**Hand-over after the visit to the rehabilitation clinic**

The clinic wants a powered walking exoskeleton for people with paraplegia. It must let them stand up, walk with two crutches and sit down again. They can't move or feel their legs, so pads and straps must not mark the skin. They expect to place 100 a year.

**Wearer and fit**
- Up to 100 kg, 160 to 190 cm tall. Hip to knee is 390 to 460 mm, and knee to the shoe's inner sole 460 to 540 mm. One frame must adjust over all of that.
- The foot part goes inside the wearer's shoe, with its insole out. Inside, the shoe is 280 mm long, 78 mm wide at the heel and 102 mm at the ball.
- Ready to wear, 26 kg at most.
- No wider than 620 mm, for narrow doors. Nothing more than 210 mm behind the wearer's back, for chairs.

**Movement** (the clinic's gait figures, for each hip and each knee)
- 40 N m in steady walking, 100 N m for a moment in standing up, and 120 degrees a second.
- Hip and knee must both bend to 90 degrees for sitting. The hip must go 20 degrees behind upright.
- Toes must not drag in the swing.
- Standing up pushes each shin back with 400 N. Mean pressure there: 60 kPa at most.

**Use and safety**
- Two hours of walking, then at least 10 minutes more to reach a seat.
- If power or control fails, the wearer must sink slowly, not drop.
- Wearer and helper must both be able to stop it by hand.
- Indoors and short trips outside: IP22.

**Maker:** a medium-sized medical equipment firm. It has general machining, grinding, sheet metal, welding and assembly, and regular suppliers for castings, forgings, mouldings, printed plastics, heat treatment, coatings, springs, sewn goods, electronics and catalogue parts.

---

## What the joints and the foot must carry

Hips and knees need 40 N m steadily, 100 N m briefly and 120 degrees a second. The foot has a load case of its own. As the wearer rolls over the toe, 123.3 kg of wearer and frame stand on one sole: 123.3 × 9.81 = 1,210 N. I end the stiff part of the sole 90 mm ahead of the ankle, behind the ball, where a shoe bends. The ankle then sees 1,210 × 0.09 = 109 N m. Ending it 120 ahead would make it 145.

## Four drives, one design

| Choice | Taken | Alternative | Why it loses |
|---|---|---|---|
| Place of the motor | 105 below the joint, by belt | On the joint's axis | The stack grows from 62 to 83 mm, 21 more on each side, where arms and crutches swing |
| Reduction | 160 to 1 | 100 to 1 | 0.5 × 100 × 0.65 = 32 N m steady, under the 40 needed |
| Ankle | Sprung | Driven | Bearing, reducer and motor alone add 0.73 kg at each foot |
| Leg length | Bars screwed in rails | Clamped telescopic tubes | Angle and length would rest on friction alone |
| Pelvis | Band closed by a tube | Open band | The hips' opposed torques twist an open V |

The motor gives 0.5 N m all day and 1.4 at peak. Through 160 to 1 at 65% efficiency that is 52 and 146 N m. The reducer sets the rating: 47 rated, 123 peak. Speed is 4,000 / 160 × 6 = 150 degrees a second.

One crossed roller bearing, 60 × 90 × 13, carries each output. Suppose all 1,210 N hung on the frame, 82 mm inboard of the hip's bearing. Its equivalent load is 1,210 + 2 × 99,000 / 74.2 = 3.9 kN, against 24.3 kN static. Eight M5 screws on a 50 circle hold each link by friction: 8 × 5.5 kN × 0.15 × 25 mm = 165 N m, against 123.

A hardened 8 mm pin in an arc slot stops each joint just outside the controller's range. At the peak it bears 123 / 0.039 = 3.2 kN.

## Fitting 160 to 190 cm

The rails' threads lie 12.5 apart and the bars' holes 25 apart, so both lengths change in steps of 12.5. The thigh runs from 387.5 to 487.5, and knee to sole from 432 to 569.5. Two steps shorter, at 362.5, the leg shells would come within about 3 mm at full knee flexion, and no thigh from 390 up needs that. So the upper cuff's holder reaches down the rail and stops the slide at 387.5. On the longest thigh only 42 mm of bar stays in the rail, and its four screws stand 25 by 33 apart. If they took the peak alone, each would carry 123 / (4 × 0.0207) = 1.5 kN.

## Ankle and shoe

A 5 mm steel stirrup passes under the ankle bone and is let into an 8 mm footplate. The plate is 250 long, 70 wide at the heel and 92 at the ball.

- **Toe lift:** a spring of about 120 N, 22 behind the pin, gives 2.6 N m.
- **Forward lean:** an M10 screw 20 ahead of the pin stops it. It takes 109 / 0.02 = 5.5 kN, about 105 MPa in its core, or 250 with the friction at its tip.
- **Pin:** the bush sees at most 5.5 kN on 12 × 4.5 mm, a mean of 101 MPa, of 180 allowed. Thrust washers beside it take the foot's sideways moment.

## Holding the shin

A padded shell hangs on a gate that swings aside for getting in. The shell is 120 high. At the skin, inside the foam, about 60 mm of its width faces the push, so 400 N over some 7,100 mm² is 56 kPa, of 60 allowed. A shell 100 high would have some 5,900 mm² and give 68. The gate's latch stands 42 from its hinge and the pad 65 inboard. The hinge pin therefore carries 400 × 65 / 42 = 620 N across and 400 N along, 740 N together. In double shear on 6 mm that is 13 MPa, with 110 of bending.

## Pelvis and pack

The band is 8 mm plate bent at R48, which stretches its outer fibre by 8 / 104 = 7.7%. That leaves 7075-T6 no margin, so the band is 6061-T6, with gussets that widen it through the bends. A 40 × 40 × 4 tube closes its V under the pack. I estimate 1.4 degrees of twist between the hips at 47 N m, still to be tested.

The pack lies flat, 94 deep. Its controls sit in a well, so a chair can't press them.

## Pieces and how they are made

| Family | Material | Process | What that asks |
|---|---|---|---|
| Chassis, slides, shank bars, knee arms, gates | 7075-T6 | Milled, anodised | Few set-ups; seats masked |
| Hip links, uprights | 7075-T6, 8 mm | Laser-cut, rolled, drilled | Gentle kinks, R64 |
| Pelvic band | 6061-T6, 8 mm | Laser-cut, bent | Bends across the grain |
| Retainers, stirrups | 42CrMo4 | Laser-cut, hardened | Stirrup bent first, ground after |
| Hubs, shafts, pins | 42CrMo4, stainless | Turned | Keyways and bolt circles follow |
| Leg shells, pack halves | PC-ABS | Moulded in aluminium tools | Draft, even walls |
| Footplates, shin shells, stop housing | PA12 | Sintered from powder | No tool for 100 or 200 a year |
| Pads, straps | Foam, webbing | Cut, sewn or stuck | Flat blanks |

Bought: reducers, motors, bearings, belts, encoders, batteries, buckles, stop button and fasteners.

## Power, wiring and failing safely

The main battery holds 25.9 V × 10 Ah = 259 Wh, enough for a mean of 130 W over two hours. A 2 Ah reserve lasts a fifth as long at the same draw, 24 minutes.

Two 6 mm cables loop from the pack to each thigh and one passes behind each knee. A clip behind each of their ports keeps a pull off the plugs. On the main board, the leads of switch, stop button and charger could be swapped if their plugs were alike. So each has its own, with pins 2.5, 3 and 3.96 apart.

A relay on each joint board loads the motor's windings whenever its coil is dead. The leg then yields slowly without any supply; I estimate 30 degrees a second at 47 N m, and 65 at 123. The stop button sits behind the left upright, between two guards, and breaks the loop that holds all the relays.

## Building and servicing it

1. Put hub and bearing in the chassis, then the retainer. From the other side add reducer and lid.
2. Add motor cartridge and belt, and tighten the belt by sliding the cartridge in its slots.
3. Fit the joint board and the shell, whose cover stays loose until the cables are in.
4. Build the foot into the shank bar, set it in its rail and add the knee bracket. Set the thigh bar in its rail, hang the shank on it, and fit cuffs and shin shell.
5. Bolt up the pelvis, mount the pack, and hang the legs. The links bring the stop pins, so each drive can be zeroed on its extension stop once the cables are in.
6. Lay and clamp the leg cables, close shells and pack, and fit the trunk's pads and straps.

Six screws from the inner side open a shell's cover over belt and board.

## Check against the brief

- **Wearer's lengths:** met, 387.5 to 487.5 and 432 to 569.5.
- **Shoe:** met at the sole, 250 long, 70 and 92 wide, but missed higher up. More than about 20 mm up, the leaning upright takes the heel past 78. It must stay within 78 up to the shoe's edge and still clear the ankle bone; the fit at the shoe's side is then to be tested.
- **Wearer of 100 kg:** missed, since stirrup and band lack the margins named below; to be tested once both are stronger. The sums above hold.
- **Mass:** met, 23.3 kg.
- **Width:** met, 512 over the shells and under 590 over the slack hip cables, even if they stand out on both sides.
- **Behind the back:** met, 175 to the pack and about 185 to the hip cables in standing; sitting takes up most of their slack.
- **Torque and speed:** met by rating, 47 and 123 N m, 150 degrees a second, and about 150 × 21 / 24 = 131 on a nearly flat battery. Whether the motors stay cool enough at 40 N m under closed shells is still to be tested.
- **Sitting and stride:** met, hip 104 and knee 112 degrees of flexion, hip 34 back.
- **Shin pressure:** not shown yet. The mean of 56 kPa against 60 needs a shin that fills the shell. Contact must be measured on wearers; below 400 / 0.06 = 6,670 mm², the shell must grow.
- **Toe clearance, marks on the skin, two hours, reserve, slow sinking, IP22:** to be tested.
- **Stop by hand:** met, the button faces outward on the left, 227 above the hip's axis and 47 behind it, within reach of wearer and helper.
- **100 a year:** these processes suit it, but the maker's hours for 400 drives a year must still be worked out.

Weak spots still to be mended:
- The stirrup is slim so that it fits the shoe. I estimate 610 MPa at its neck against a fatigue limit near 630, so it needs a life test first. Before that the neck must grow until it sees at most 630 / 1.5 = 420 MPa, which may cost room along the shoe, but must cost none across its heel.
- At peak torque with one leg hanging, the band has an estimated margin of only 1.2 to yield. It must become 1.5 / 1.2 = 1.25 times as strong, by wider gussets, and so a little heavier; thicker plate would stretch further in its bends, and stand proud of the uprights that it is clamped beside. How far the gussets can widen through the bends, beside back pad, pack and hip cables, is still to be worked out.
- On the shortest thigh, 387.5, the two leg shells leave about 25 mm at full knee flexion. A finger needs all of that, so the gap is still to be gauged with the knee right on its stop.

The model that follows still has the stirrup and the band without these changes, and the stirrup's upright too wide for the shoe's heel. All three hold up its release.

design.py (build123d, millimetres) builds the pieces and their assembly, and ends with product, the parts list, where each made piece names the folder of its shop programs. Its other words: bodies: what moves as one, the first standing still; joins: how the copies of a body hold; joints: a tree, each at 0 in the pose drawn; stops: copies that meet at the end of a range; couples: gears, screws, belts and cables; followers: pushed along until they touch; springs: their two ends; cables: drawn only; order: each copy with the way it comes from, and how far; show: about six seconds of the product at work; carries: the load of its use; yearly: how many are made in a year; spec: the ratings, loads, sizes and flows of such a product; drives: what moves each axis; tools: tool points with their payload; balances: it walks, flies, swims or balances. Part 1 of 5:

FILE: design.py
"""Powered walking exoskeleton: hips and knees driven, ankles sprung."""

import functools
import math
from collections import defaultdict, namedtuple

from build123d import *


# Leg pieces are drawn for the right leg, X forward, Y up the link, Z outward from the inner face of the link above the joint.
# Trunk pieces are drawn from the middle of the hip axis, X to the wearer's left, Y up, Z forward.

# ---- skeleton and pose
HIP_HALF, THIGH, KNEE_INSET, SHANK = 185, 400, 6, 452
HIP_HEIGHT, TRUNK_LEAN = 912, 9
POSE = {"right": (4.5, 16.5, 15), "left": (27.5, 24, 9)}
HIP_RANGE, KNEE_RANGE, ANKLE_RANGE = (-34, 104), (-2, 112), (-25, 15)
FRAME, WEARER, WEARER_THIGH, WEARER_SHANK = 23.3, 100, 10, 6  # kg
SHIN_PUSH = 400  # N on a knee bracket, in standing up
HIP_STOPS, KNEE_STOPS = (-37, 107), (-2.4, 115)  # where the stop pin meets the ends of its slot; a joint is zeroed on its extension stop, and only creeps in its last five degrees

# ---- fasteners: cap screws of class 12.9, others 10.9; those in metal are set with thread locker, but for those that fit the frame to its wearer
PITCH = {2.5: 0.45, 3: 0.5, 4: 0.7, 5: 0.8, 6: 1, 10: 1.5, 16: 2}
CLEAR = {2.5: 2.9, 3: 3.4, 4: 4.5, 5: 5.5, 6: 6.6}
CAP_HEAD = {3: 5.5, 4: 7, 5: 8.5, 6: 10}
COUNTERBORE = {3: 6.2, 4: 7.6, 5: 9.2, 6: 11}
BUTTON_HEAD = {2.5: (4.7, 1.3), 3: (5.7, 1.65), 4: (7.6, 2.2), 5: (9.5, 2.75), 6: (10.5, 3.3)}
KEY = {2.5: (2, 1.5), 3: (2.5, 2), 4: (3, 2.5), 5: (4, 3), 6: (5, 4)}  # hexagon of cap screws, and of button and countersunk heads
SUNK = 2.24  # countersunk head over thread, ISO 10642
INSERT_D, INSERT_L = 4, 4  # brass insert M3
PRESS, TIGHT, SLIP, BOND, LEAD_IN, REAM_SHORT = 0.01, 0.03, 0.02, 0.05, 0.5, 0.6

# ---- output of a drive
LINK_T, LINK_D, HUB_CIRCLE, HUB_SCREWS, HUB_PILOT, HUB_EYE = 8, 78, 50, 8, 20, 12
DOWEL_D, DOWEL_L, DOWEL_Z, DOWEL_PLAY = 4, 10, 4, 0.1  # the pilot centres a link and the screws carry the torque; the dowel only clocks it
STOP_D, STOP_L, STOP_R, STOP_Z, STOP_PLAY, STOP_COLLAR = 8, 11.5, 39, 0.1, 0.3, (10, 0.6)  # the pin bears the drive's peak torque
HIP_SLOT, KNEE_SLOT = 30, 60  # turn of the retainer that puts its slot in the middle of the range
CLOCK_D, CLOCK_L, CLOCK_R, CLOCK_Z, HIP_CLOCK, KNEE_CLOCK = 3, 8, 48.5, 9.5, -87, -93  # the dowel that clocks a retainer; a hip's doesn't go on a knee
CLAMP_GAP = 0.15  # retainer and link stand off their faces by more than the bearing's width may fall short (0.1), so they always clamp its rings
ROLLER_BORE, ROLLER_OD, ROLLER_W, ROLLER_PITCH, ROLLER_D, ROLLER_Z = 60, 90, 13, 74.2, 4.9, 12  # crossed roller bearing
HUB_FLANGE, HUB_RING_D = 68, 67
RETAINER_T, RETAINER_BORE, RETAINER_CIRCLE, RETAINER_SCREWS = 3, 75.2, 96, 12
LEAD_WAY, LEAD_WAY_Y, READER_LEAD_Y = (14, 6.4), -45, -49.5  # where the joint encoder's lead leaves the gear case
TRACK_D, TRACK_Z, TRACK_T, READER_R, READER_ANGLE = 79, 25.6, 2.4, 37, 30  # ring and reader of the joint encoder

# ---- reducer, input shaft and belt
RATIO, RATED, PEAK, SPEED = 160, 47, 123, 150
SPLINE_D, SPLINE_W, SPLINE_CIRCLE, SPLINE_SCREWS, SPLINE_PITCH_D, SPLINE_Z = 85, 7, 75, 12, 63.5, 38
FLEX_Z, FLEX_BOSS, FLEX_BOSS_T, FLEX_CIRCLE, FLEX_SCREWS = 28, 40, 4, 30, 9
WAVE_Z, WAVE_HUB_L, WAVE_HUB_D = 35, 7, 19
LID_Z, LID_TOP, LID_RECESS, LID_SEAT = 45, 50, 0.8, 3
O_RING_BORE, O_RING_CORD = 66, 1
SMALL_BEARING, LARGE_BEARING = (6, 15, 5), (10, 19, 5)  # 696 and 6800
INPUT_BEARING_Z, TOP_BEARING_Z = 26, 44
WAVE_WASHER, WASHER_ROOM = (12, 14.8, 0.15, 0.9), 0.6  # bore, outside, thickness and free height; it loads the rotor's 696, whose outer ring floats
SHIM_T = 0.5  # under the input shaft's 696, chosen for 0.05 to 0.1 of end float; it takes the wave generator's thrust
SHAFT_D, SHAFT_END, SPACER_D, SPACER_T = 10, 58.7, 12.8, 2
KEY_W, KEY_L, KEY_DEPTH = 3, 6, 1.8
KEYWAY_W = KEY_W - SLIP  # P9
TEETH, BELT_PITCH, BELT_TEETH, BELT_W = 30, 3, 100, 9
PULLEY_Z, PULLEY_L, PULLEY_FLANGE, PULLEY_FLANGE_T, PULLEY_SEAT = 51, 11.3, 32, 0.8, 59
WASHER_D, WASHER_T = 14, 1

# ---- motor cartridge
MOTOR_Y = -(BELT_TEETH - TEETH) * BELT_PITCH / 2
STATOR_D, STATOR_BORE, STACK, WINDING, STATOR_Z, ROTOR_BORE, AIR_GAP, LEAD_R, LEAD_L = 60, 43, 10, 4.5, 27, 33, 0.6, 25.5, 6
CAN_D, CAN_Z, CAN_FLOOR, REAR_BEARING_Z = 65, 16.9, 21, 18.5
LUG_Z, LUG_W, LUG_L, MOTOR_BOLT, MOTOR_SLIDE, FLANGE_BOLT = 40, 56, 84, (21, 35), 1.5, 37
MAGNET_D, MAGNET_T, ENCODER_BOLT, ENCODER_T = 4, 2, 13, 1.2

# ---- chassis and rail
CASE_D, CASE_NECK_D, CASE_TOP, CAVITY_D, CAVITY_TOP, CUP_ROOM = 105, 93, 47, 82, 32, 66
BODY_W, BODY_END, TAIL_TOP, MOTOR_FLOOR, MOTOR_NECK = 74, -150, 30, 14, -47
RAIL_W, RAIL_START, HIP_RAIL_END, KNEE_RAIL_END, RAIL_Z, LIP_Z, BAR_W = 60, -54, -282.5, -312, 9, 1, 48
ROW_X, ROW_PITCH, FIRST_ROW = 16.5, 25, -61
ROW_STEP = ROW_PITCH / 2
HOLDER_ROWS, ARM_ROWS = (FIRST_ROW, FIRST_ROW - ROW_PITCH), (FIRST_ROW, FIRST_ROW - 2 * ROW_PITCH)  # for the upper cuff, and for the knee bracket
RAIL_ROWS = [FIRST_ROW - ROW_STEP * k for k in range(8, 20)]
BAY_W, BAY_START, BAY_WALL, BAY_CORNER, BAY_FLOOR, LEDGE = 53, -154.5, 2.5, 5.5, 18, (17.5, 6.5)
BOARD_W, BOARD_L, BOARD_T, BOARD_Z = 50, 120, 1.6, 21
BOARD_Y, BOARD_BOLT = RAIL_ROWS[4] - ROW_STEP / 2, (21, 4 * ROW_STEP)  # its ledges lie between the rail's rows
BOARD_CORNER, BRIDGE_Y, MOTOR_PINS, HEAT_PAD, FILM_T = 4.5, 26, 3.5, (44, 20, 3.5), 0.1
HEAT_PAD_Y = (RAIL_ROWS[2] + RAIL_ROWS[3]) / 2  # under the bridge, and over two rows of holes
VOLTS, RATED_AMPS = 25.9, 11
HIP_TICKS, KNEE_TICKS, TICK = 9, 11, (14, 1, 0.3)  # scale on the floor of the rail, read at the top of the bar
TRAY_BOLTS = [(x, y) for x in (-34, 34) for y in (-62, -143)]

# ---- leg shells
WALL, PARTING, TRAY_Z, CAP_R, SHELL_DRAFT = 2.5, 26, 9.5, 56.5, 1.5
BOSS_D, TRAY_BOSS_D, SHELL_SEAT, INSET_T = 8, 10, 22, 1
PORT_D = 12  # the cables' plugs pass through it
Shell = namedtuple("Shell", "rows fullness shoulder dome end heel rail floor crease inset bosses ports")
THIGH_SHELL = Shell(
    rows=[(70, -64, 55, 69), (5, -68, 59, 71), (-60, -69, 61, 70), (-125, -64, 62, 68), (-190, -57, 60, 64), (-255, -49, 57, 56.5), (-320, -42, 53, 48.5), (-385, -35, 48, 40)],  # y, rear, front, crown
    fullness=(3.7, 3), shoulder=(-27, 36, 12), dome=(0, 0.4, 1.5, 4, 8),  # shoulder: centre, radius and slope of the top rear corner
    end=(-297.5, 22), heel=(-40, 14), rail=HIP_RAIL_END,  # the end slants, so that the shank clears it on the shortest thigh in full flexion; heel: place and radius of its rear corner
    floor=(-10, -100, 68, 13, 4.2), crease=[(-100, 40), (-45, -18), (-14, -60), (14, -150), (14, -340), (-100, -340)],  # floor: a point of the scoop, its fall to the rear and toward the knee
    inset=[(-32, 60), (-6, 36), (3, -22), (-22, -3)],  # from that point
    bosses=[(52, -62), (51, -185), (46, -288), (-59, -62), (-48, -185), (-43, -228)],
    ports=[((-47, 49.1, 39), 125, 6), ((-45.6, 47.1, 54), 125, 13), ((-46.5, -260.3, 36.6), 190, 0)])  # place, bearing and rise; the upper two pass outside the hip bracket's lug
SHANK_SHELL = Shell(
    rows=[(70, -58, 59, 67), (5, -58.5, 59, 68), (-60, -57, 56, 68), (-125, -61, 51, 67.5), (-190, -63, 47, 64), (-255, -61, 44, 60), (-320, -58, 42, 56), (-385, -54, 39, 52)],
    fullness=(3.5, 2.7), shoulder=(-3, 54, 20), dome=(0, 0.6, 2.5, 6.5, 14),
    end=(-320.5, 0), heel=(-50, 12), rail=KNEE_RAIL_END,
    floor=(-12, -60, 67.8, 16, 0), crease=[(-100, 80), (14, 80), (14, -85), (-100, -140)],  # the scoop passes over the flange of the reducer's pulley
    inset=[(-23, 36), (-1, 44), (-1, -19), (-25, -8)],
    bosses=[(47, -62), (38, -185), (36, -295), (-46, -50), (-54, -185), (-50, -295)],
    ports=[((-59.5, -107, 35), 170, 2)])  # in full flexion it passes behind the port of the shortest thigh

# ---- thigh slide and cuffs
SLIDE_TOP, SLIDE_STEP, SHORTER = -153, -335, ROW_STEP  # the slide goes up so far from where it is set; then the upper cuff's holder stops it, so that the leg shells stay about 25 apart in full flexion; a finger needs all of that, so the gap is still to be gauged
SLIDE_ROWS = RAIL_ROWS[:8:2]
WEB_W, WEB_T, KNEE_WEB_W, CLOTH_T = 38, 1.5, 25, 2
LAYER, LACE_RISE, LACE_PITCH, SEWN_BACK = WEB_T + 0.1, 7.6, 8, 15  # webbing on webbing; its loop over a buckle's bar; how far a sewn eye goes back
CUFF_TAIL, KNEE_TAIL = 225, 190  # free ends of the straps, as they are drawn tight
CUFF_T, CUFF_WIDE, CUFF_NARROW, EYE_BAR = 5, 82, 48, 4.2
CUFF_LOOP = [(-68, -2.5, 60), (66, -2.5, 40), (66, -145, 40), (-68, -145, 60)]  # corners (x, z) and radii of the pad's middle; drawn tight, at 450 round, it lets out to 640, for a thigh 165 across and 240 deep
BRIDGE, BRIDGE_BOLT, STRAP_ROOM = (28, 72, 6), 28, 2  # the lower holder: width, length and thickness; 29 MPa in its bar with 440 N on the strap
UPPER_CUFF, LOWER_CUFF = (-122, -28, 29), (-298, -KNEE_INSET - BRIDGE[2], 0)  # y, z and droop; the upper one hangs empty in its soft loop, and lies flat on the holder once a thigh is in it
LOWER_HOLDER_BOLTS = (LOWER_CUFF[0] + BRIDGE_BOLT, LOWER_CUFF[0] - BRIDGE_BOLT)
HOLDER_Z, HOLDER_END, HANGER_SLOTS, HANGER_SLOT = -11, -149, (-97, -141), (KNEE_WEB_W + 3, 3.2)  # the upper holders leave 348 between their flat faces
BUCKLES = {WEB_W: (43.5, 8.5, 63, 41), KNEE_WEB_W: (31, 8, 54, 35)}  # width, thickness, length, socket

# ---- knee bracket
ARM_Z, ARM_TOP, ARM_SEAT, GATE_X, GATE_T, GATE_BAR, LATCH_X, PAD_Z = -11, -121, 6, 118, 14, 24.8, 76, -70
GATE_Y = ARM_TOP + GATE_BAR / 2
ARM_PITCH, ARM_SETTINGS, ARM_FRONT = 11, 4, 58  # the arm is drawn right forward; its holes put the pad's face 78, 67, 56 or 45 ahead of the line from knee to ankle
CLEVIS_W, CLEVIS_LUG, CLEVIS_POST, HINGE_PIN_L, HINGE_BORE, DRIFT_D = 25, 5, (87, 104), 40, 5.98, 3.4  # the pin is held over and under the gate: 740 N in standing up, 13 MPa of shear and 110 of bending
ARM_SEAMS, SEAM_DEPTH = (107, 113), 1
LATCH_D, LATCH_BITE, LATCH_GUIDE, LATCH_LIFT, LATCH_STEP, LATCH_BUSH, KNOB = 8, 5, 8, 5.6, 6, (5, 4), (16, 10, 6)  # bush: bore and length; knob: size, height and stud
LATCH_SPRING_D, LATCH_WIRE, LATCH_COILS, LATCH_FREE = 7.6, 0.6, 5, 20  # 5 N shut, 10 N lifted
RAMP, RAMP_ANGLE = (16, 9), 30  # length and reach of the ramp that lifts the pin
LOOP_L, LOOP_H, LOOP_WALL, BARREL_D, BARREL_L, PIN_D, GATE_CORNER = 74, 44, 8, 17, 24, 6, 5
SPINDLE_L, SPINDLE_FLAT, SWIVEL_PLATE, STRAP_NIP = 80, 0.8, (7, 23), 1.2  # plate: thickness and half height; the strap is squeezed to this under it
SHIN_T, SHIN_H, SHIN_WRAP, SHIN_WING, SHIN_BOLTS, BELT_LOOP = 4, 120, 45, 30, 18, 36  # its height keeps the mean pressure on the shin at 56 kPa
KNEE_PAD_T, KNEE_PAD_X, KNEE_PAD_FRONT, KNEE_PAD_SIDE = 10, 32, (-64, 64), (-24, 44)
KNEE_LOOP = [(-54, 54, 40), (60, 54, 44), (60, -13, 25), (-6, -68, 25), (-54, -50, 32)]  # the strap's inner face; it lets out by 150

# ---- shank bar, ankle and foot; the ankle's sizes count from its pin
SHANK_TOP, SHANK_SEAT, JOG, FORK_Z, FORK_R = -227, 5.2, (-353, -388), (-16.5, 3.5), 24
SHANK_ROWS = [RAIL_ROWS[6] - ROW_PITCH * k for k in range(4)]
FORK_MID, SLOT_TOP, STIRRUP_T, EYE_R, WINDOW = -6.5, 14, 5, 13, (0, -16, 7)  # window: top and width of the notch in the outer cheek
ANKLE_PIN_D, BUSH_D, ANKLE_HEAD_D, ANKLE_HEAD_T, ANKLE_FLATS, ANKLE_WASHER_D = 12, 14, 20, 1.5, 14, 15
THRUST_D, THRUST_T = 24, 1.5  # a washer on each side of the stirrup takes the sideways moment
EYE_T, BUSH_L, PIN_PROUD = 4.7, 4.5, 0.1  # the stirrup is ground to this within the fork; the pin's screw seats on the pin, and leaves the cheeks free
SLOT_W, PIN_END = EYE_T + 2 * THRUST_T + 0.1, FORK_Z[1] + PIN_PROUD
SPRING_LEVER, SPRING_SLANT, NOSE_R = 22, 14, 4.5
THROAT_R, NECK_FRONT = 5.5, (15, -20, 25)  # the stirrup's neck: one arc from eye to rear nose, and place and radius of its front corner
SPRING_BORE, SPRING_SEAT, SPRING_TOP, ADJUSTER_L, PLUNGER_T, PLUNGER_CHAMFER = 14, -9, 43, 6, 4, 1
SPRING_D, SPRING_WIRE, SPRING_COILS, SPRING_FREE = 13.6, 2.2, 10, 49.5  # 120 N as fitted: 2.6 N m at the ankle, nearly twice what foot and shoe need; 3 short of solid with the toes right down
ADJUSTER_D, ADJUSTER_THREAD, BORE_MOUTH = 16, 12, (16.5, 22)  # the mouth lets the adjuster past the bar
STOP_LEVER, STOP_SLANT, EAR_TOP, EAR_HALF, STOP_SCREW_D, STOP_SCREW_L = 20, 20, 32, 7.5, 10, 20  # 5.5 kN at each roll-over: 105 MPa in the screw's core, 250 with the tip's friction
CROWN_R, STOP_THREAD_END = 16, 10  # the screw is drawn at its widest setting; three and a half turns in, it stops the shank upright
LOCK_AT, LOCK_L, LOCK_TIP = 27, 6, (2.5, 1.2)  # the cross screw whose brass tip locks that setting
SOLE_Y, STIRRUP_BEND, STIRRUP_KINK, STIRRUP_LEAN = -80, 10, -27, 20  # the upright leans in under the ankle bone; the unit is 70 wide at the sole of the shoe's heel, but more than about 20 up it is still wider than the 78 there
STEEL_HEEL, STEEL_TOE, STEEL_OUTER, STEEL_INNER, STEEL_PLAY = -44, 90, 22.5, -28, 0.3  # the flat steel sole ends behind the ball of the foot, where the shoe bends; it is the lever on the ankle's stop
STIRRUP_FOOT, STIRRUP_BLEND = (-34, 24), 66  # rear and front edge of the upright at its bend, and where the bend has run out into the sole, under the footplate
FLANGE_BED = [(66, 6), (50, 9.5, 20), (38, 17, 20), (27, 40)]  # forward and up: the room that the footplate leaves it
FOOT_T, FOOT_Z, FOOT_FULLNESS, RIVET_D, RIVET_GRIP, RIVET_HEAD, RIVET_TAIL = 3, -57, 3.4, 4, 7, (8, 1), 7
RIVETS, RIVET_HOLE = [(-26, 9), (-32, -13), (37, 4)], RIVET_D + 0.1  # forward, and outward from the footplate's middle
FOOT_ROWS = [(-79, 28, 8, 9, 0.5, 0.5, 6), (-75, 15, 19, 20, 6, 6, 13), (-67, 5, 27, 29, 18, 18, 10), (-54, 0.5, 32, 34, 22, 22, 8), (-38, 0, 34, 36, 19, 20, 8), (-20, 0, 34, 36, 19, 20, 8), (0, 0, 34, 36, 19, 21, 8), (20, 0, 35, 37, 19, 21, 8),
             (40, 0, 40, 39, 15, 17, 8), (60, 0, 46, 42, 7, 9, 8), (80, 0, 49, 43, 2, 3, 8), (100, 0, 49, 43, 0.5, 1, 7.5), (120, 1.5, 48, 42, 0.5, 0.5, 5.5), (140, 5, 44, 39, 0.5, 0.5, 3.5),
             (160, 9.5, 36, 33, 0.5, 0.5, 3), (176, 13, 26, 25, 0.5, 0.5, 3)]  # x, height of the underside, width and rise of the outer and of the inner side, thickness; the toe springs 12

KINK_Y, KINK, LINK_BEND, LINK_FRONT, LINK_REAR, LINK_TOP = 50, 13, 64, 23, -59, 161
BAND_T, BAND_BEND, BAND_Z, BAND_ARM, BAND_END, DIP, DIP_TOP = 8, 48, -128, (88, 161), -26, (80, -35), (45, 15)
GUSSET, GUSSET_FILLET, GUSSET_CORNER, GUSSET_GAP = (90, 62), 40, 16, 2  # from its foot on the V's upper edge it rises to the top of the arm, and widens the band through its bend; gap: to the back pad
TUBE, TUBE_WALL, TUBE_HALF, TUBE_Y, TUBE_CORNER = 40, 4, 128, 66, 2  # it closes the band's V under the pack, and keeps the hip links from turning against each other
TUBE_BOLTS = [(side * x, TUBE_Y + y) for side in (-1, 1) for x, y in ((101, -8), (119, -8), (119, 8))]  # tightened to 10 N m
BRACKET_T, BRACKET_BOTTOM, GRID_ROWS, GRID_X, BAND_BOLT_X, BAND_SLIDE, GRID_SEAT = 11, 66, (151, 128, 105, 82), 11, -47, 6, 4.5
BRACKET_LUG = (-48, -14, 75, 10)  # at its foot: rear, front, top and height; it ends above the sweep of the thigh's shell
UPRIGHT_W, UPRIGHT_LEG, UPRIGHT_FOOT, UPRIGHT_KINK, UPRIGHT_TOP, UPRIGHT_BEND = 48, 44, 72, 169, 333, 64
UPRIGHT_SLOTS, UPRIGHT_SLOT_W = ((5.5, 226), (8, 262)), 6  # the ends of the two slots in the fork of its cover
STRAP_SLOT, STRAP_SLOT_X, UPPER_STRAP_Y, LOWER_STRAP_Y = (7, WEB_W + 2), 13.5, 293, 126
GUARD_SEAT = 4.5
GUARD_Y, GUARD_T, GUARD_BOLTS, TILT_BOX, TILT_Y = (175, 270), 11, [(-14, 205), (14, 205), (0, 183)], (16, 14, 7), 199
LINK_LUG = (45, 82)  # front and foot of the lug that carries the strap anchor
ANCHOR_T, ANCHOR_X, ANCHOR_Y, ANCHOR_SLOT, ANCHOR_BOLTS = 3, (30, 61), (85, 160), (52, 5, 50), [(37, 92), (37, 138)]  # on the lug's outer face; slot: front edge, width and length
TIE_X = 17
PAD_T, CUSHION_T, BACK_T, BACK_Z, BACK_TOP = 5, 6, 10, -60, 345
TOP_CUSHION = (84, 15, 30, 32)  # place along the hip link, length on the flat, turn and width
FRONT_Z, FRONT_FLAT, FRONT_SLANT, LOWER_SLANT, PANEL_T, PANEL_HALF = 72, 72, 24, 5, 4, 126  # the lower strap slants less, since its anchors stand further forward
UPPER_BUCKLE, LOWER_BUCKLE, UPPER_SLIDE, LOWER_SLIDE = 68, 58, 60, 42  # along the slanted runs of the straps; drawn tight, each lets out by 200 or more
SLIDE_L, HUMP, SLIDE_TAIL, KEEPER, KEEPER_X = 28, (4, 8.5, 2.6), 30, (12, 1), -59  # hump: where the webbing climbs over a slide's middle bar, and how high
KEYPAD, KEYPAD_Y, KEYPAD_LEAD = (18, 30, 1), 203, 1  # on the left hip, in reach of a hand on its crutch
POD, POD_Y, POD_TOP, POD_WALL, POD_CORNER, POD_LID, POD_GUARD = (54, 50), 227, 31, 3, 6, (2.5, 1.5), (32, 20)  # behind the left upright; lid: thickness, and the rim round it; guard: width and height
STOP_X, POD_GLAND_Z = 47, 7  # the stop button faces outward there, for the wearer's left hand and for a helper, standing or seated
STOP_NECK, STOP_DEPTH, STOP_TABS = 9.5, 28, [(4.4, -6.7), (4.4, 6.7)]  # behind the face of its panel

# ---- waist pack
CARRIER_T, CARRIER_BOLTS = 3, [(-75, 12), (75, 12)]
PACK_HALF, PACK_FOOT, PACK_Y, PACK_DEPTH, PACK_WALL = 143, 128, (88, 142, 334), 47, 3
PACK_Z = BAND_Z - CARRIER_T
PACK_SEAM, PACK_FLOOR = PACK_Z - PACK_DEPTH, PACK_Z - PACK_WALL
PACK_BOSSES = [(-127, 318), (127, 318), (-127, 160), (127, 160)]
PACK_BOLTS, CLAMP_X, CLAMP_T, CLAMP_W = [(-105, 186), (105, 186)], 113, 2, 40
SCREW_SEAL, SEAL_GROOVE = (6, 1.5), (2, 1.15)  # an O-ring round each screw through the pack's floor, and width and depth of its groove; the threads in the carrier are set in sealant
BATTERY_PAD, BATTERY_GAP = (190, 36, 5), 3.5  # foam, and what it is squeezed to
BATTERY_Y, BATTERY_T, MAIN_BATTERY, RESERVE_BATTERY = 248, 40, (-31, 134, 138), (68, 52, 110)  # middle, width and height
MAIN_BOARD, MAIN_BOARD_Y, MAIN_BOARD_Z, MAIN_BOLTS = (170, 70), 134, -139, [(x, y) for x in (-80, 0, 80) for y in (-30, 30)]
WELL, WELL_Y = (176, 34, 9), 205  # in the pack's back, so that a chair can't press the controls
SWITCH_AT, SOCKET_AT, TETHER = (70, WELL_Y), (-70, WELL_Y), (14, 3)  # tether: place and size of the hole for the stud of the socket's cap
VENT, VENTS, VENT_PITCH, VENT_Y, MEMBRANE = (2.5, 26), 7, 11, 142, (80, 36, 0.3)  # slots for the buzzer's sound and for air, and what keeps the rain out of them
TONGUE, TONGUE_H, LAP_PLAY, SEAL_D, SEAL_ROOM = (1.55, 2.9), 3, 0.2, 1.6, 1.05  # the front's tongue, from the outside; it squeezes a sponge cord by a third, in the rear's rebate
PACK_PORTS, PORT_Z, LEAD_PORTS, PACK_CLIP = (105, 126), PACK_SEAM + 18, {"tilt": 190, "stop": 214}, 15  # where the cables leave, and how far inside they are clamped

# ---- cables
LEG_CABLE, BATTERY_LEAD, POWER_LEAD, PHASE_LEAD, SWITCH_LEAD, SIGNAL_LEAD, TILT_LEAD = 6, 3.6, 2.8, 2.6, 1.6, 2.2, 3.2  # thin-wall wires of 4, 2.5, 2 and 0.5 mm2
SOCKET_H, SIGNAL_H, PLUG_H, BATTERY_PINS, POWER_PINS = 9, 6, 17, 7.2, 5  # mated heights of JST XH, JST GH and XT30 or MR30; pitch of XT60 and XT30
FAN_Z = 49  # where the cores of a leg cable part, over a joint board
CLIP_BORE, CLIP_T, CLIP_W, CLIP_ARM, BUSH_NIP = 5.6, 1.2, 10, 11, 0.3  # a P-clip closes to this on a leg cable, behind each port; a bush is so much tighter than its hole and its cable
CLIP_SEAT = CLIP_BORE / 2 + CLIP_T
CLIP_SCREW = Pos(CLIP_ARM, 0, 2 * CLIP_T - CLIP_SEAT)
CLIP_HOLES, STANDOFF_L = [(-132, 29), (-76, 35)], 10  # y and z in the sides of a chassis; a shank's has only the first
GLAND_D, GLAND_H = 12, 21

# ---- sockets of the boards, from their middles
JOINT_SOCKETS = {"joint encoder": (-20.5, 39), "motor encoder": (20.5, 39), "motor": (0, 41), "power": (-7, -8), "link power": (7, -8), "bus": (-7, -18), "link bus": (7, -18)}
MAIN_SOCKETS = {"battery": (52, 26), "reserve": (-52, 26), "charge": (27, 28), "stop": (-12, 28), "switch": (-27, 28), "tilt": (-22, -29),
                "right power": (76, 2), "right bus": (76, -16), "left power": (-76, 2), "left bus": (-76, -16)}
PANEL_PINS = {"switch": 2.5, "stop": 3, "charge": 3.96}  # pitch of JST XH, Molex Micro-Fit and JST VH: no lead fits a wrong socket

UP, DOWN = (Align.CENTER, Align.CENTER, Align.MIN), (Align.CENTER, Align.CENTER, Align.MAX)
FLIP = Rot(180, 0, 0)
LEAN = Pos(0, KINK_Y, 0) * Rot(-KINK, 0, 0) * Pos(0, -KINK_Y, 0)  # the hip link above its kink


def sin(a):
    return math.sin(math.radians(a))


def cos(a):
    return math.cos(math.radians(a))


def tan(a):
    return math.tan(math.radians(a))


def polar(r, a):
    return r * cos(a), r * sin(a)


def circle_of(d, count, start=0):
    return [polar(d / 2, start + 360 * k / count) for k in range(count)]


def four(x, y, y0=0):
    return [(i * x, y0 + j * y) for i in (-1, 1) for j in (-1, 1)]


def rows(ys):
    return [(x, y) for y in ys for x in (-ROW_X, ROW_X)]


def level(z):
    return Plane.XY.offset(z)


def above(points, z):
    return [Pos(x, y, z) for x, y in points]


def below(points, z):
    return [Pos(x, y, z) * FLIP for x, y in points]


def both_sides(half):
    """A whole outline from its half on +x, which starts at the bottom."""
    return [*half, *((-p[0], *p[1:]) for p in reversed(half))]


def outline(corners):
    """A face through corners (x, y) or (x, y, radius)."""
    edges, ends = [], []
    for before, here, after in zip([corners[-1], *corners], corners, [*corners[1:], corners[0]]):
        p = Vector(here[:2])
        a, b = (Vector(before[:2]) - p).normalized(), (Vector(after[:2]) - p).normalized()
        r, half = here[2] if len(here) > 2 else 0, a.get_angle(b) / 2
        ends.append((p + a * (r / tan(half)), p + (a + b).normalized() * (r / sin(half) - r), p + b * (r / tan(half))))
    for (start, middle, end), following in zip(ends, [*ends[1:], ends[0]]):
        if (end - start).length > 1e-6:
            edges.append(Edge.make_three_point_arc(start, middle, end))
        edges.append(Edge.make_line(end, following[0]))
    face = Face(Wire(edges))
    return face if face.normal_at().Z > 0 else -face


def grown(corners, by):
    """The corners (x, y, radius) of a convex outline, moved out."""
    out = []
    for before, here, after in zip([corners[-1], *corners], corners, [*corners[1:], corners[0]]):
        p = Vector(here[:2])
        a, b = (Vector(before[:2]) - p).normalized(), (Vector(after[:2]) - p).normalized()
        q = p - (a + b).normalized() * (by / sin(a.get_angle(b) / 2))
        out.append((q.X, q.Y, here[2] + by))
    return out


def spun(profile):
    """The solid of revolution about Z of points (radius, z)."""
    return Solid.revolve(Face(Wire.make_polygon([(r, 0, z) for r, z in profile])), 360, Axis.Z)


def drill_point(d, depth):
    return [(d / 2, -depth), (0, -depth - d / 2 / tan(59))]


def cut_hole(profile):
    add(spun([(0, 0), *profile]), mode=Mode.SUBTRACT)


def drilled(d, depth):
    cut_hole([(d / 2, 0), *drill_point(d, depth)])


def through(d, depth):
    cut_hole([(d / 2, 0), (d / 2, -depth), (0, -depth)])


def tapped(m, depth):
    core = m - PITCH[m]
    cut_hole([(m / 2, 0), (m / 2, -depth), (core / 2, -depth), *drill_point(core, depth + 2 * PITCH[m])])


def reamed(d, depth):
    drilled(d, depth + REAM_SHORT)


def countersunk(m, depth):
    cut_hole([(SUNK * m / 2, 0), (CLEAR[m] / 2, (CLEAR[m] - SUNK * m) / 2), (CLEAR[m] / 2, -depth), (0, -depth)])


def counterbored(m, seat, depth):
    cut_hole([(COUNTERBORE[m] / 2, 0), (COUNTERBORE[m] / 2, -seat), (CLEAR[m] / 2, -seat), (CLEAR[m] / 2, -depth), (0, -depth)])


def seat(d, depth):
    """A bore with its lead-in."""
    cut_hole([(d / 2 + LEAD_IN, 0), (d / 2, -LEAD_IN), (d / 2, -depth), (0, -depth)])


def mirrored(right):
    with BuildPart() as left:
        add(right)
        mirror(about=Plane.YZ, mode=Mode.REPLACE)
    return left.part


# ---- sheet, foam and webbing: a flat blank and its bends
Bend = namedtuple("Bend", "x y heading angle radius")  # the middle of the bend, the way across it, and how it folds
Blank = namedtuple("Blank", "flat t bends base at", defaults=((), 0, Location()))  # base: the face that stays flat; at: where it lies


def neutral(radius, t):
    return 0.38 if radius <= t else 0.43 if radius <= 3 * t else 0.5


def allowance(angle, radius, t):
    return math.radians(abs(angle)) * (radius + neutral(radius, t) * t)


def bent(bend, t, share=1):
    """How the flat is moved, a share of the way through a bend."""
    here, a = Pos(bend.x, bend.y) * Rot(0, 0, bend.heading), allowance(bend.angle, bend.radius, t)
    z = t + bend.radius if bend.angle > 0 else -bend.radius
    return here * Pos(-a / 2, 0, z) * Rot(0, -share * bend.angle, 0) * Pos(a / 2 - share * a, 0, -z) * here.inverse()


def folded(blank):
    """The blank after bending."""
    t, place, rest, solids = blank.t, blank.at, blank.flat.face(), []
    for bend in reversed(blank.bends[:blank.base]):
        place *= bent(bend, t).inverse()
    for bend in blank.bends:
        here, a = Pos(bend.x, bend.y) * Rot(0, 0, bend.heading), allowance(bend.angle, bend.radius, t)
        shares = [k / 16 for k in range(17)]
        spans = [rest.intersect(Edge.make_line((a * (s - 0.5), -500), (a * (s - 0.5), 500)).moved(here)).edges() for s in shares]
        spans = [sorted((v.center() for e in edges for v in e.vertices()), key=lambda p: (here.inverse() * Pos(p)).position.Y) for edges in spans]
        cuts = [Wire.make_polygon([p[0], p[-1], p[-1] + (0, 0, t), p[0] + (0, 0, t)]).moved(place * bent(bend, t, s)) for p, s in zip(spans, shares)]
        if max(c.length for c in cuts) - min(c.length for c in cuts) < 1e-4:
            hinge = Axis((-a / 2, 0, t + bend.radius if bend.angle > 0 else -bend.radius), (0, -bend.angle, 0)).located(place * here)
            solids.append(Solid.revolve(Face(cuts[0]), abs(bend.angle), hinge))
        else:
            solids.append(Solid.make_loft(cuts))
        near, rest = (rest.intersect(Face.make_rect(1000, 1000).moved(here * Pos(way * (500 + a / 2), 0))).faces()[0] for way in (-1, 1))
        solids.append(Solid.extrude(near, (0, 0, t)).moved(place))
        place *= bent(bend, t)
    last = Solid.extrude(rest, (0, 0, t)).moved(place)
    return last.fuse(*solids, tol=1e-4).clean() if solids else last


def sheet(blank):
    plate = folded(blank)
    with BuildPart() as part:
        add(plate)
    return part.part


def course(points, t):
    """Length, bends and place of a strip whose middle runs through (x, z, inner radius), with its width along Y."""
    ps, x, bends = [Vector(p[0], 0, p[1]) for p in points], 0, []
    ways = [(b - a).normalized() for a, b in zip(ps, ps[1:])]
    for k in range(1, len(ps) - 1):
        angle, r = math.copysign(ways[k - 1].get_angle(ways[k]), -ways[k - 1].cross(ways[k]).Y), points[k][2]
        tangent, a = (r + t / 2) * tan(abs(angle) / 2), allowance(angle, r, t)
        x += (ps[k] - ps[k - 1]).length - tangent
        bends.append(Bend(x + a / 2, 0, 0, angle, r))
        x += a - tangent
    normal = ways[0].cross(Vector(0, 1, 0))
    return x + (ps[-1] - ps[-2]).length, bends, Plane(ps[0] - normal * (t / 2), ways[0], normal).location


def strip(points, t, width):
    length, bends, at = course(points, t)
    return Blank(outline([(0, -width / 2), (length, -width / 2), (length, width / 2), (0, width / 2)]), t, bends, 0, at)


def ways_of(path):
    return [(Vector(b[:2]) - Vector(a[:2])).normalized() for a, b in zip(path, path[1:])]


def beside(path, by):
    """A path of corners (x, z, inner radius), moved to its left."""
    ways, out = ways_of(path), []
    for (x, z, *radius), u, v in zip(path, [ways[0], *ways], [*ways, ways[-1]]):
        left = Vector(-u.Y - v.Y, u.X + v.X) / (1 + u.dot(v))
        out.append((x + by * left.X, z + by * left.Y, *(round(r - by * math.copysign(1, u.cross(v).Z), 3) for r in radius)))
    return out


def shortened(path, length):
    """The start of a path of webbing; if it ends in a corner, it runs out along the tangent."""
    ways, here, out = ways_of(path), Vector(path[0][:2]), [path[0]]
    way = ways[0]
    for (x, z, r), u, v in zip(path[1:-1], ways, ways[1:]):
        middle, angle = r + WEB_T / 2, u.get_angle(v)
        start = Vector(x, z) - u * (middle * tan(angle / 2))
        rest = length - (start - here).length
        turn = min(angle, math.degrees((rest - 2 * WEB_T) / middle))
        if turn < 1:
            break
        corner, way = start + u * (middle * tan(turn / 2)), u.rotate(Axis.Z, math.copysign(turn, u.cross(v).Z))
        out.append((corner.X, corner.Y, r))
        here, length = corner + way * (middle * tan(turn / 2)), rest - middle * math.radians(turn)
    return [*out, tuple(here + way * length)[:2]]


def laced(path, hand, length):
    """The end of a strap that starts under a buckle's slot: up the slot, over the bar, down, and back along itself. hand: 1 if the buckle lies on the path's left."""
    way, start = ways_of(path)[0], Vector(path[0][:2])
    down, rise = start + way * LACE_PITCH, Vector(-way.Y, way.X) * (hand * LACE_RISE)
    tail = beside(shortened([(down.X, down.Y), *path[1:]], length), hand * LAYER)
    return [*tail[:0:-1], *((p.X, p.Y, WEB_T) for p in (Vector(tail[0]), down + rise, start + rise, start))]


def wrap(half, front, back, t, width):
    """A closed band round what lies between front and back; its width runs along the strap."""
    return strip([(-0.2, back), (-half, back, t), (-half, front, t), (half, front, t), (half, back, t), (0.2, back)], t, width)


# ================================================================ one drive, the same at hips and knees

RETAINER_BOLTS = circle_of(RETAINER_CIRCLE, RETAINER_SCREWS, 15)
SPLINE_BOLTS = circle_of(SPLINE_CIRCLE, SPLINE_SCREWS, 15)
FLEX_BOLTS = circle_of(FLEX_CIRCLE, FLEX_SCREWS, 90)
HUB_BOLTS = circle_of(HUB_CIRCLE, HUB_SCREWS, 22.5)
READER_BOLTS = [polar(READER_R, -90 + a) for a in (-READER_ANGLE, READER_ANGLE)]
DOWEL_AT = (0, HUB_CIRCLE / 2)
HUB_TOP = ROLLER_Z + ROLLER_W
SMALL_SEAT, LARGE_SEAT = SMALL_BEARING[1] + PRESS, LARGE_BEARING[1] - PRESS  # H7 and N7


def chassis_plan(case_d, end):
    """The gear case, and the body below it as far as end."""
    half, neck = BODY_W / 2, RAIL_W / 2
    tail = [(neck, end, 3), (neck, BODY_END - 14, 12), (half, BODY_END, 12)] if end < BODY_END else [(half, end, 8)]
    with BuildSketch() as plan:
        add(outline(both_sides([*tail, (half, 0)])))
        Circle(case_d / 2)
        fillet([v for v in plan.vertices() if abs(abs(v.X) - half) < 0.01 and -case_d / 2 < v.Y < 0], 9)
    return plan.sketch


def bay_plan(end):
    """The bay of the joint board, which lies on four ledges."""
    side, nose, half = BAY_W / 2, LEDGE[0], LEDGE[1] / 2
    notches = [p for y in (BOARD_Y - BOARD_BOLT[1], BOARD_Y + BOARD_BOLT[1]) for p in ((side, y - half, 3.5), (nose, y - half, 3), (nose, y + half, 3), (side, y + half, 3.5))]
    return outline(both_sides([(side, end + BAY_WALL, BAY_CORNER), *notches, (side, BAY_START, BAY_CORNER)]))


def clip_place(hand, y, z):
    """A cable clip on the rear side of a chassis, whose screw is at y and z."""
    return Plane((-hand * (BODY_W / 2 + CLIP_SEAT), y, z + CLIP_ARM), (0, 0, -1), (-hand, 0, 0)).location


def chassis(end, fixed_rows, first_tick, ticks, clock, clips):
    lower, upper = chassis_plan(CASE_D, end), chassis_plan(CASE_NECK_D, BODY_END)
    case_face, bay_end = ROLLER_Z + CLAMP_GAP, end + BAY_WALL
    with BuildPart() as part:
        extrude(lower.moved(Pos(Z=ROLLER_Z)), TAIL_TOP - ROLLER_Z)
        extrude(upper.moved(Pos(Z=TAIL_TOP)), CASE_TOP - TAIL_TOP)
        with BuildSketch(level(LUG_Z)):  # the face for the motor's lugs
            with Locations((0, MOTOR_NECK)):
                Rectangle(CASE_D, -BODY_END, align=(Align.CENTER, Align.MAX))
        extrude(amount=CASE_TOP, mode=Mode.SUBTRACT)
        # the rail, in which the next bar slides
        with BuildSketch(level(LIP_Z)):
            add(outline(both_sides([(RAIL_W / 2, end, 3), (RAIL_W / 2, RAIL_START, 3)])))
        extrude(amount=ROLLER_Z - LIP_Z)
        with Locations((0, end / 2, RAIL_Z)):
            Box(BAR_W + 0.3, -end + 2, RAIL_Z, align=DOWN, mode=Mode.SUBTRACT)
        # seat of the crossed roller bearing, 90 H7, which stands proud of the face; and room for the hub
        with Locations((0, 0, case_face)):
            Cylinder(CASE_D / 2 + 0.5, 1, align=DOWN, mode=Mode.SUBTRACT)
        with Locations(Pos(Z=case_face) * FLIP):
            seat(ROLLER_OD, ROLLER_W - CLAMP_GAP)
            through(CAVITY_D, CAVITY_TOP - case_face)
        with Locations(Pos(Z=CAVITY_TOP) * FLIP):  # bored with that seat, it is the datum for the other side
            seat(CUP_ROOM, CASE_TOP)
        # pilot of the circular spline, 85 H7
        with Locations((0, 0, CASE_TOP)):
            seat(SPLINE_D, CASE_TOP - SPLINE_Z)
        with BuildSketch(level(FLEX_Z - 1)):  # way for the joint encoder's lead
            with Locations((0, LEAD_WAY_Y)):
                SlotOverall(*LEAD_WAY, rotation=90)
        extrude(amount=CASE_TOP, mode=Mode.SUBTRACT)
        with BuildSketch(level(MOTOR_FLOOR)):  # well of the motor, and way for its encoder's cable
            with Locations((0, MOTOR_Y)):
                SlotCenterToCenter(2 * MOTOR_SLIDE, CAN_D + 1, rotation=90)
            with Locations((0, BODY_END)):
                SlotOverall(40, 12, rotation=90)
        extrude(amount=LUG_Z, mode=Mode.SUBTRACT)
        with BuildSketch(level(BAY_FLOOR)):
            add(bay_plan(end))
        extrude(amount=LUG_Z, mode=Mode.SUBTRACT)
        with Locations((0, BOARD_Y, BOARD_Z)):
            Box(BAY_W, 2 * BOARD_BOLT[1] + LEDGE[1] + 7.4, LUG_Z, align=UP, mode=Mode.SUBTRACT)
        with BuildSketch(level(RAIL_Z)):
            with Locations([(0, first_tick - ROW_STEP * k) for k in range(ticks)]):
                SlotOverall(TICK[0], TICK[1] + 0.1)
        extrude(amount=TICK[2], mode=Mode.SUBTRACT)
        with Locations(below(RETAINER_BOLTS, case_face) + below(TRAY_BOLTS, ROLLER_Z)):
            tapped(3, 8)
        with Locations(below([polar(CLOCK_R, clock)], case_face)):
            reamed(CLOCK_D - PRESS, CLOCK_Z + CLOCK_L - case_face)
        with Locations(above(SPLINE_BOLTS, SPLINE_Z)):
            through(4, SPLINE_Z - CAVITY_TOP)
        with Locations(below(READER_BOLTS, CAVITY_TOP)):
            through(2.5, SPLINE_Z - CAVITY_TOP)
        with Locations(above(four(*MOTOR_BOLT, MOTOR_Y), LUG_Z)):
            tapped(4, 12)
        with Locations(above(four(*BOARD_BOLT, BOARD_Y), BOARD_Z)):
            tapped(3, 6)
        with Locations(below(rows(fixed_rows[:1]), RAIL_Z)):
            tapped(5, 10)
        with Locations(below(rows([fixed_rows[1], *(y for y in RAIL_ROWS if y > bay_end + 5)]), RAIL_Z)):
            through(5, BAY_FLOOR - RAIL_Z)
        with Locations([clip_place(hand, *hole) * Pos(CLIP_ARM, 0, -CLIP_SEAT) for hand in (1, -1) for hole in clips]):
            tapped(3, 7)
    return part.part

def make_drive_chassis():
    """The knee's, whose rail takes the shank bar."""
    return chassis(KNEE_RAIL_END, ARM_ROWS, SHANK_TOP + 8 * ROW_STEP, KNEE_TICKS, KNEE_CLOCK, CLIP_HOLES[:1])


def make_short_drive_chassis():
    """The hip's: its rail ends sooner, so that the knee can come up."""
    return chassis(HIP_RAIL_END, HOLDER_ROWS, SLIDE_TOP + SHORTER, HIP_TICKS, HIP_CLOCK, CLIP_HOLES)


def make_output_hub():
    pilot, body, flange, c = (HUB_PILOT - SLIP) / 2, ROLLER_BORE / 2, HUB_FLANGE / 2, LEAD_IN
    face, top = LINK_T + CLAMP_GAP, INPUT_BEARING_Z + SMALL_BEARING[2]
    with BuildPart() as hub:  # pilots of 20 for link and flexspline; seat of 60 for the crossed roller bearing
        add(spun([(0, c), (pilot - c, c), (pilot, 2 * c), (pilot, face), (body - c, face), (body, face + c), (body, HUB_TOP), (flange, HUB_TOP), (flange, FLEX_Z - c),
                  (flange - c, FLEX_Z), (pilot, FLEX_Z), (pilot, top - c), (pilot - c, top), (0, top)]))
        with Locations((0, 0, top)):
            seat(SMALL_SEAT, SMALL_BEARING[2] + WASHER_ROOM)
            drilled(HUB_EYE, 7)
        with Locations(Pos(Z=c) * FLIP):
            drilled(HUB_EYE, 8)
        with Locations(above(FLEX_BOLTS, FLEX_Z)):
            tapped(5, 10)
        with Locations(below(HUB_BOLTS, face)):
            tapped(5, 10)
        with Locations(below([DOWEL_AT], face)):
            reamed(DOWEL_D - PRESS, DOWEL_Z + DOWEL_L - face)
    return hub.part


def make_hub_ring():
    """The link presses it on the bearing's inner ring."""
    with BuildPart() as ring:
        with Locations((0, 0, LINK_T)):
            Cylinder(HUB_RING_D / 2, ROLLER_Z - LINK_T, align=UP)
        with Locations((0, 0, ROLLER_Z)):
            seat(ROLLER_BORE + 0.1, ROLLER_Z)
    return ring.part


def retainer_blank(stops):
    """The arc slot, in which the link's stop pin runs, opens into the bore."""
    half = (stops[1] - stops[0]) / 2 - math.degrees(STOP_PLAY / STOP_R)
    with BuildSketch() as ring:
        Circle(CASE_D / 2)
        Circle(RETAINER_BORE / 2, mode=Mode.SUBTRACT)
        SlotArc(Edge.make_circle(STOP_R, start_angle=90 - half, end_angle=90 + half), STOP_D + 2 * STOP_PLAY, mode=Mode.SUBTRACT)
    return Blank(ring.sketch, RETAINER_T, at=Pos(Z=ROLLER_Z - RETAINER_T))


def retainer(stops, turn, clock):
    """It has one dowel hole for the right leg and one for the left; on the wrong one a knee can't bend, and a hip only by 47 degrees."""
    plate = folded(retainer_blank(stops))
    with BuildPart() as ring:
        add(plate)
        with Locations(below(RETAINER_BOLTS, ROLLER_Z - RETAINER_T)):
            countersunk(3, RETAINER_T)
        with Locations(above([polar(CLOCK_R, clock + a) for a in (-turn, turn)], ROLLER_Z)):
            through(CLOCK_D + 0.1, RETAINER_T)
    return ring.part


def make_hip_retainer():
    return retainer(HIP_STOPS, HIP_SLOT, HIP_CLOCK)


def make_knee_retainer():
    return retainer(KNEE_STOPS, KNEE_SLOT, KNEE_CLOCK)


def make_gear_lid():
    with BuildPart() as lid:
        with Locations((0, 0, LID_Z)):
            Cylinder((SPLINE_D - SLIP) / 2, LID_TOP - LID_Z, align=UP)
            Cylinder(O_RING_BORE / 2 + O_RING_CORD + 0.2, LID_RECESS, align=UP, mode=Mode.SUBTRACT)
        with Locations((0, 0, TOP_BEARING_Z)):
            Cylinder(12, LID_TOP - TOP_BEARING_Z, align=UP)
        with Locations(Pos(Z=TOP_BEARING_Z) * FLIP):  # seat of a 6800 bearing
            seat(LARGE_SEAT, LARGE_BEARING[2])
            through(LARGE_BEARING[1] - 2.5, LID_TOP)
        with Locations(above(SPLINE_BOLTS, LID_TOP)):
            counterbored(4, LID_SEAT, LID_TOP - LID_Z)
    return lid.part


def shaft_end():
    """The end of a shaft that carries a pulley."""
    return [(SHAFT_D / 2, SHAFT_END - LEAD_IN), (SHAFT_D / 2 - LEAD_IN, SHAFT_END), (0, SHAFT_END)]


def journal(z, shoulder):
    """The end of a shaft that stands in a 696 bearing."""
    r = (SMALL_BEARING[0] + PRESS / 2) / 2  # k5
    return [(0, z), (r - 0.3, z), (r, z + 0.3), (r, shoulder), (SMALL_BEARING[0] / 2 + 1.25, shoulder)]


def key_place(z):
    return Plane((0, SHAFT_D / 2 - KEY_DEPTH, z + KEY_L / 2 + 0.5), (0, 0, 1), (0, 1, 0))


def make_input_shaft():
    shoulder = INPUT_BEARING_Z + SMALL_BEARING[2]
    with BuildPart() as shaft:
        add(spun([*journal(INPUT_BEARING_Z + 0.2, shoulder), (SMALL_BEARING[0] / 2 + 1.25, WAVE_Z - 2), (7, WAVE_Z - 2), (7, WAVE_Z), (SHAFT_D / 2, WAVE_Z), *shaft_end()]))
        with Locations((0, 0, SHAFT_END)):
            tapped(4, 9)
        with BuildSketch(key_place(WAVE_Z), key_place(PULLEY_Z)):  # keyways DIN 6885
            SlotOverall(KEY_L + KEYWAY_W - KEY_W, KEYWAY_W)
        extrude(amount=KEY_W, mode=Mode.SUBTRACT)
    return shaft.part


def make_rotor_shaft():
    shoulder, drum, low, high = REAR_BEARING_Z + SMALL_BEARING[2], (ROTOR_BORE - 0.04) / 2, STATOR_Z - 2, STATOR_Z + STACK + 2
    with BuildPart() as shaft:
        add(spun([*journal(REAR_BEARING_Z + 0.2, shoulder), (SMALL_BEARING[0] / 2 + 1.25, low - 1), (drum + 1, low - 1), (drum + 1, low), (drum, low), (drum, high - LEAD_IN),
                  (drum - LEAD_IN, high), (SPACER_D / 2, high), (SPACER_D / 2, TOP_BEARING_Z), (SHAFT_D / 2, TOP_BEARING_Z), *shaft_end()]))
        with Locations((0, 0, SHAFT_END)):
            tapped(4, 9)
        with Locations(Pos(Z=REAR_BEARING_Z + 0.2) * FLIP):
            drilled(MAGNET_D + 0.1, MAGNET_T)
        with BuildSketch(key_place(PULLEY_Z)):
            SlotOverall(KEY_L + KEYWAY_W - KEY_W, KEYWAY_W)
        extrude(amount=KEY_W, mode=Mode.SUBTRACT)
    return shaft.part


def motor_lugs():
    """Outline of housing and flange, with the slots that tighten the belt."""
    with BuildSketch() as plan:
        RectangleRounded(LUG_W, LUG_L, 7)
        Circle(CAN_D / 2)
        fillet([v for v in plan.vertices() if abs(v.Y) < CAN_D / 3 and abs(abs(v.X) - LUG_W / 2) < 0.01], 9)
        with Locations(four(*MOTOR_BOLT)):
            SlotCenterToCenter(2 * MOTOR_SLIDE, CLEAR[4], rotation=90, mode=Mode.SUBTRACT)
    return plan.sketch


def make_motor_housing():
    lugs, boss_top = motor_lugs(), REAR_BEARING_Z + SMALL_BEARING[2]
    with BuildPart() as housing:
        extrude(lugs.moved(Pos(Z=LUG_Z)), LID_Z - LUG_Z)
        with Locations((0, 0, CAN_Z)):
            Cylinder(CAN_D / 2 - 0.5, LUG_Z - CAN_Z, align=UP)
        with Locations((0, 0, LID_Z)):  # the stator is bonded in, against a shoulder
            seat(STATOR_D + BOND, LID_Z - STATOR_Z)
            through(STATOR_D - 2, LID_Z - CAN_FLOOR)
        with Locations((0, 0, CAN_FLOOR)):
            Cylinder(10, boss_top - CAN_FLOOR, align=UP)
        with Locations((0, 0, boss_top)):  # seat of a 696 bearing
            seat(SMALL_SEAT, SMALL_BEARING[2] + WASHER_ROOM)
            through(WAVE_WASHER[0], boss_top)
        with Locations(above([(0, -FLANGE_BOLT), (0, FLANGE_BOLT)], LID_Z)):
            through(3, LID_Z - LUG_Z)
        with Locations(above([(-ENCODER_BOLT, 0), (ENCODER_BOLT, 0)], CAN_FLOOR)):
            through(2.5, CAN_FLOOR - CAN_Z)
    return housing.part


def make_motor_flange():
    lugs, foot = motor_lugs(), TOP_BEARING_Z - 1
    with BuildPart() as flange:
        extrude(lugs.moved(Pos(Z=LID_Z)), LID_TOP - LID_Z)
        with Locations((0, 0, foot)):
            Cylinder((STATOR_D + BOND - SLIP) / 2, LID_Z - foot, align=UP)
        with Locations(Pos(Z=foot) * FLIP):  # seat of a 6800 bearing
            seat(LARGE_SEAT, LARGE_BEARING[2] + 1)
            through(LARGE_BEARING[1] - 2.5, LID_TOP)
        with BuildSketch(level(foot)):  # window for the leads
            with Locations((0, -LEAD_R + 1.5)):
                SlotOverall(24, 6.4)
        extrude(amount=LID_TOP, mode=Mode.SUBTRACT)
        with Locations(above([(0, -FLANGE_BOLT), (0, FLANGE_BOLT)], LID_TOP)):
            countersunk(3, LID_TOP - LID_Z)
    return flange.part


def bare_board(size, bolts):
    with BuildPart() as board:
        with BuildSketch():
            RectangleRounded(*size, BOARD_CORNER)
            with Locations(bolts):
                Circle(1.6, mode=Mode.SUBTRACT)
        extrude(amount=BOARD_T)
    return board.part


def make_joint_board():
    return bare_board((BOARD_W, BOARD_L), four(*BOARD_BOLT))


def pad_blank(length, width, t):
    return Blank(outline([(x, y, 2) for x, y in both_sides([(length / 2, -width / 2), (length / 2, width / 2)])]), t)


def bay_film_blank():
    """With the heat pad in its window, it shuts the rail's holes under the board; a shank's lowest ones stay open, and drain the bay."""
    with BuildSketch() as flat:
        add(bay_plan(HIP_RAIL_END))
        offset(amount=-0.3)
        with Locations((0, HEAT_PAD_Y)):
            RectangleRounded(HEAT_PAD[0] + 0.4, HEAT_PAD[1] + 0.4, 2.2, mode=Mode.SUBTRACT)
    return Blank(flat.sketch, FILM_T)


def make_bay_film():
    return sheet(bay_film_blank())


def heat_pad_blank():
    """The board squeezes it by a seventh."""
    return pad_blank(*HEAT_PAD)


def make_heat_pad():
    return sheet(heat_pad_blank())


# ---- bought parts of a drive

def make_roller_outer_ring():
    p, h, c, r, e = ROLLER_PITCH / 2 + 0.25, ROLLER_D * 0.7, ROLLER_W / 2, ROLLER_OD / 2, 0.6
    with BuildPart() as ring:  # the V is the rollers' track
        add(spun([(p, 0), (r - e, 0), (r, e), (r, ROLLER_W - e), (r - e, ROLLER_W), (p, ROLLER_W), (p, c + h), (p + h, c), (p, c - h)]))
    return ring.part


def make_roller_inner_ring():
    p, h, c, r, e = ROLLER_PITCH / 2, ROLLER_D * 0.7, ROLLER_W / 2, ROLLER_BORE / 2, 0.6
    with BuildPart() as ring:  # the row of rollers is drawn as one ridge
        add(spun([(r, e), (r + e, 0), (p - 0.25, 0), (p - 0.25, c - h), (p, c - h), (p + h, c), (p, c + h), (p - 0.25, c + h), (p - 0.25, ROLLER_W), (r + e, ROLLER_W), (r, ROLLER_W - e)]))
    return ring.part


def tube(bore, outside, length, edge=0.0):
    with BuildPart() as part:
        Cylinder(outside / 2, length, align=UP)
        if edge:
            chamfer(part.edges().filter_by(GeomType.CIRCLE), edge)
        if bore:
            Hole(bore / 2)
    return part.part


def ball_bearing_rings(bore, outside, width):
    part = round(bore + 0.32 * (outside - bore), 1)
    with BuildPart() as inner:
        Cylinder(part / 2, width, align=UP)
        with Locations((0, 0, width)):
            through(bore, width)
        chamfer(inner.edges().filter_by(GeomType.CIRCLE).group_by(SortBy.RADIUS)[0], 0.3)
    return inner.part, tube(part + 0.2, outside, width, 0.3)


def make_circular_spline():
    with BuildPart() as ring:
        Cylinder(SPLINE_D / 2, SPLINE_W, align=UP)
        chamfer(ring.edges().filter_by(GeomType.CIRCLE), 0.4)
        Hole(0.501 * SPLINE_PITCH_D)  # the fine teeth are drawn as smooth faces
        with Locations(SPLINE_BOLTS):
            Hole(CLEAR[4] / 2)
    return ring.part


def make_flexspline():
    r, t, b = 0.4965 * SPLINE_PITCH_D, 0.7, FLEX_BOSS / 2
    teeth, top = SPLINE_Z - FLEX_Z, SPLINE_Z + SPLINE_W - FLEX_Z
    with BuildPart() as cup:
        add(spun([(HUB_PILOT / 2 + 0.5, 0), (b, 0), (b, 0.6), (r - 2, 0.6), (r - t / 2, 2.4), (r - t / 2, teeth - t), (r, teeth), (r, top), (r - 1.5 * t, top), (r - 1.5 * t, 2.7),
                  (r - 2.3, 0.6 + t), (b, 0.6 + t), (b, FLEX_BOSS_T), (HUB_PILOT / 2, FLEX_BOSS_T), (HUB_PILOT / 2, 0.5)]))
        with Locations(FLEX_BOLTS):
            Hole(CLEAR[5] / 2)
    return cup.part


def keyed_bore(length):
    Cylinder(SHAFT_D / 2 + 0.01, length, align=UP, mode=Mode.SUBTRACT)
    Box(KEY_W + 0.04, SHAFT_D / 2 + KEY_W - KEY_DEPTH + 0.2, length, align=(Align.CENTER, Align.MIN, Align.MIN), mode=Mode.SUBTRACT)


def make_wave_generator():
    r, race, low, high = 0.478 * SPLINE_PITCH_D, 0.41 * SPLINE_PITCH_D, SPLINE_Z + 0.3 - WAVE_Z, SPLINE_Z + SPLINE_W - 0.3 - WAVE_Z
    with BuildPart() as plug:  # the groove is the gap between the races; the ellipse of a few tenths isn't drawn
        add(spun([(0, 0), (WAVE_HUB_D / 2, 0), (WAVE_HUB_D / 2, low), (r, low), (r, high), (race + 1.8, high), (race + 1.8, high - 1), (race - 1.8, high - 1), (race - 1.8, high),
                  (14, high), (14, WAVE_HUB_L), (0, WAVE_HUB_L)]))
        keyed_bore(WAVE_HUB_L)
    return plug.part


BELT_R = TEETH * BELT_PITCH / (2 * math.pi)  # pitch radius; the belt's land lies 0.38 inside it


def pulley(flanges):
    tip = BELT_R - 0.38
    with BuildPart() as part:
        with BuildSketch():
            Circle(tip)
            with PolarLocations(tip - 0.3, TEETH, start_angle=0):
                Circle(1, mode=Mode.SUBTRACT)
        extrude(amount=PULLEY_L)
        with Locations([(0, 0, 0), (0, 0, PULLEY_L - PULLEY_FLANGE_T)][:flanges]):
            Cylinder(PULLEY_FLANGE / 2, PULLEY_FLANGE_T, align=UP)
        with Locations((0, 0, PULLEY_L)):
            through(WASHER_D + 2, PULLEY_Z + PULLEY_L - PULLEY_SEAT)
        keyed_bore(PULLEY_L)
    return part.part


def make_pulley():
    return pulley(2)


def make_motor_pulley():
    """It has no outer flange: the slack belt is hooked round the other pulley, and slid onto this one."""
    return pulley(1)


def make_wave_washer():
    bore, outside, t, free = WAVE_WASHER
    cuts = [Wire.make_polygon([(*polar(r, a), z + (free - t) / 2 * cos(3 * a)) for r, z in ((bore / 2, -t / 2), (outside / 2, -t / 2), (outside / 2, t / 2), (bore / 2, t / 2))]) for a in range(0, 121, 15)]
    with BuildPart() as washer:  # drawn at its free height
        with PolarLocations(0, 3):
            add(Solid.make_loft(cuts))
    return washer.part
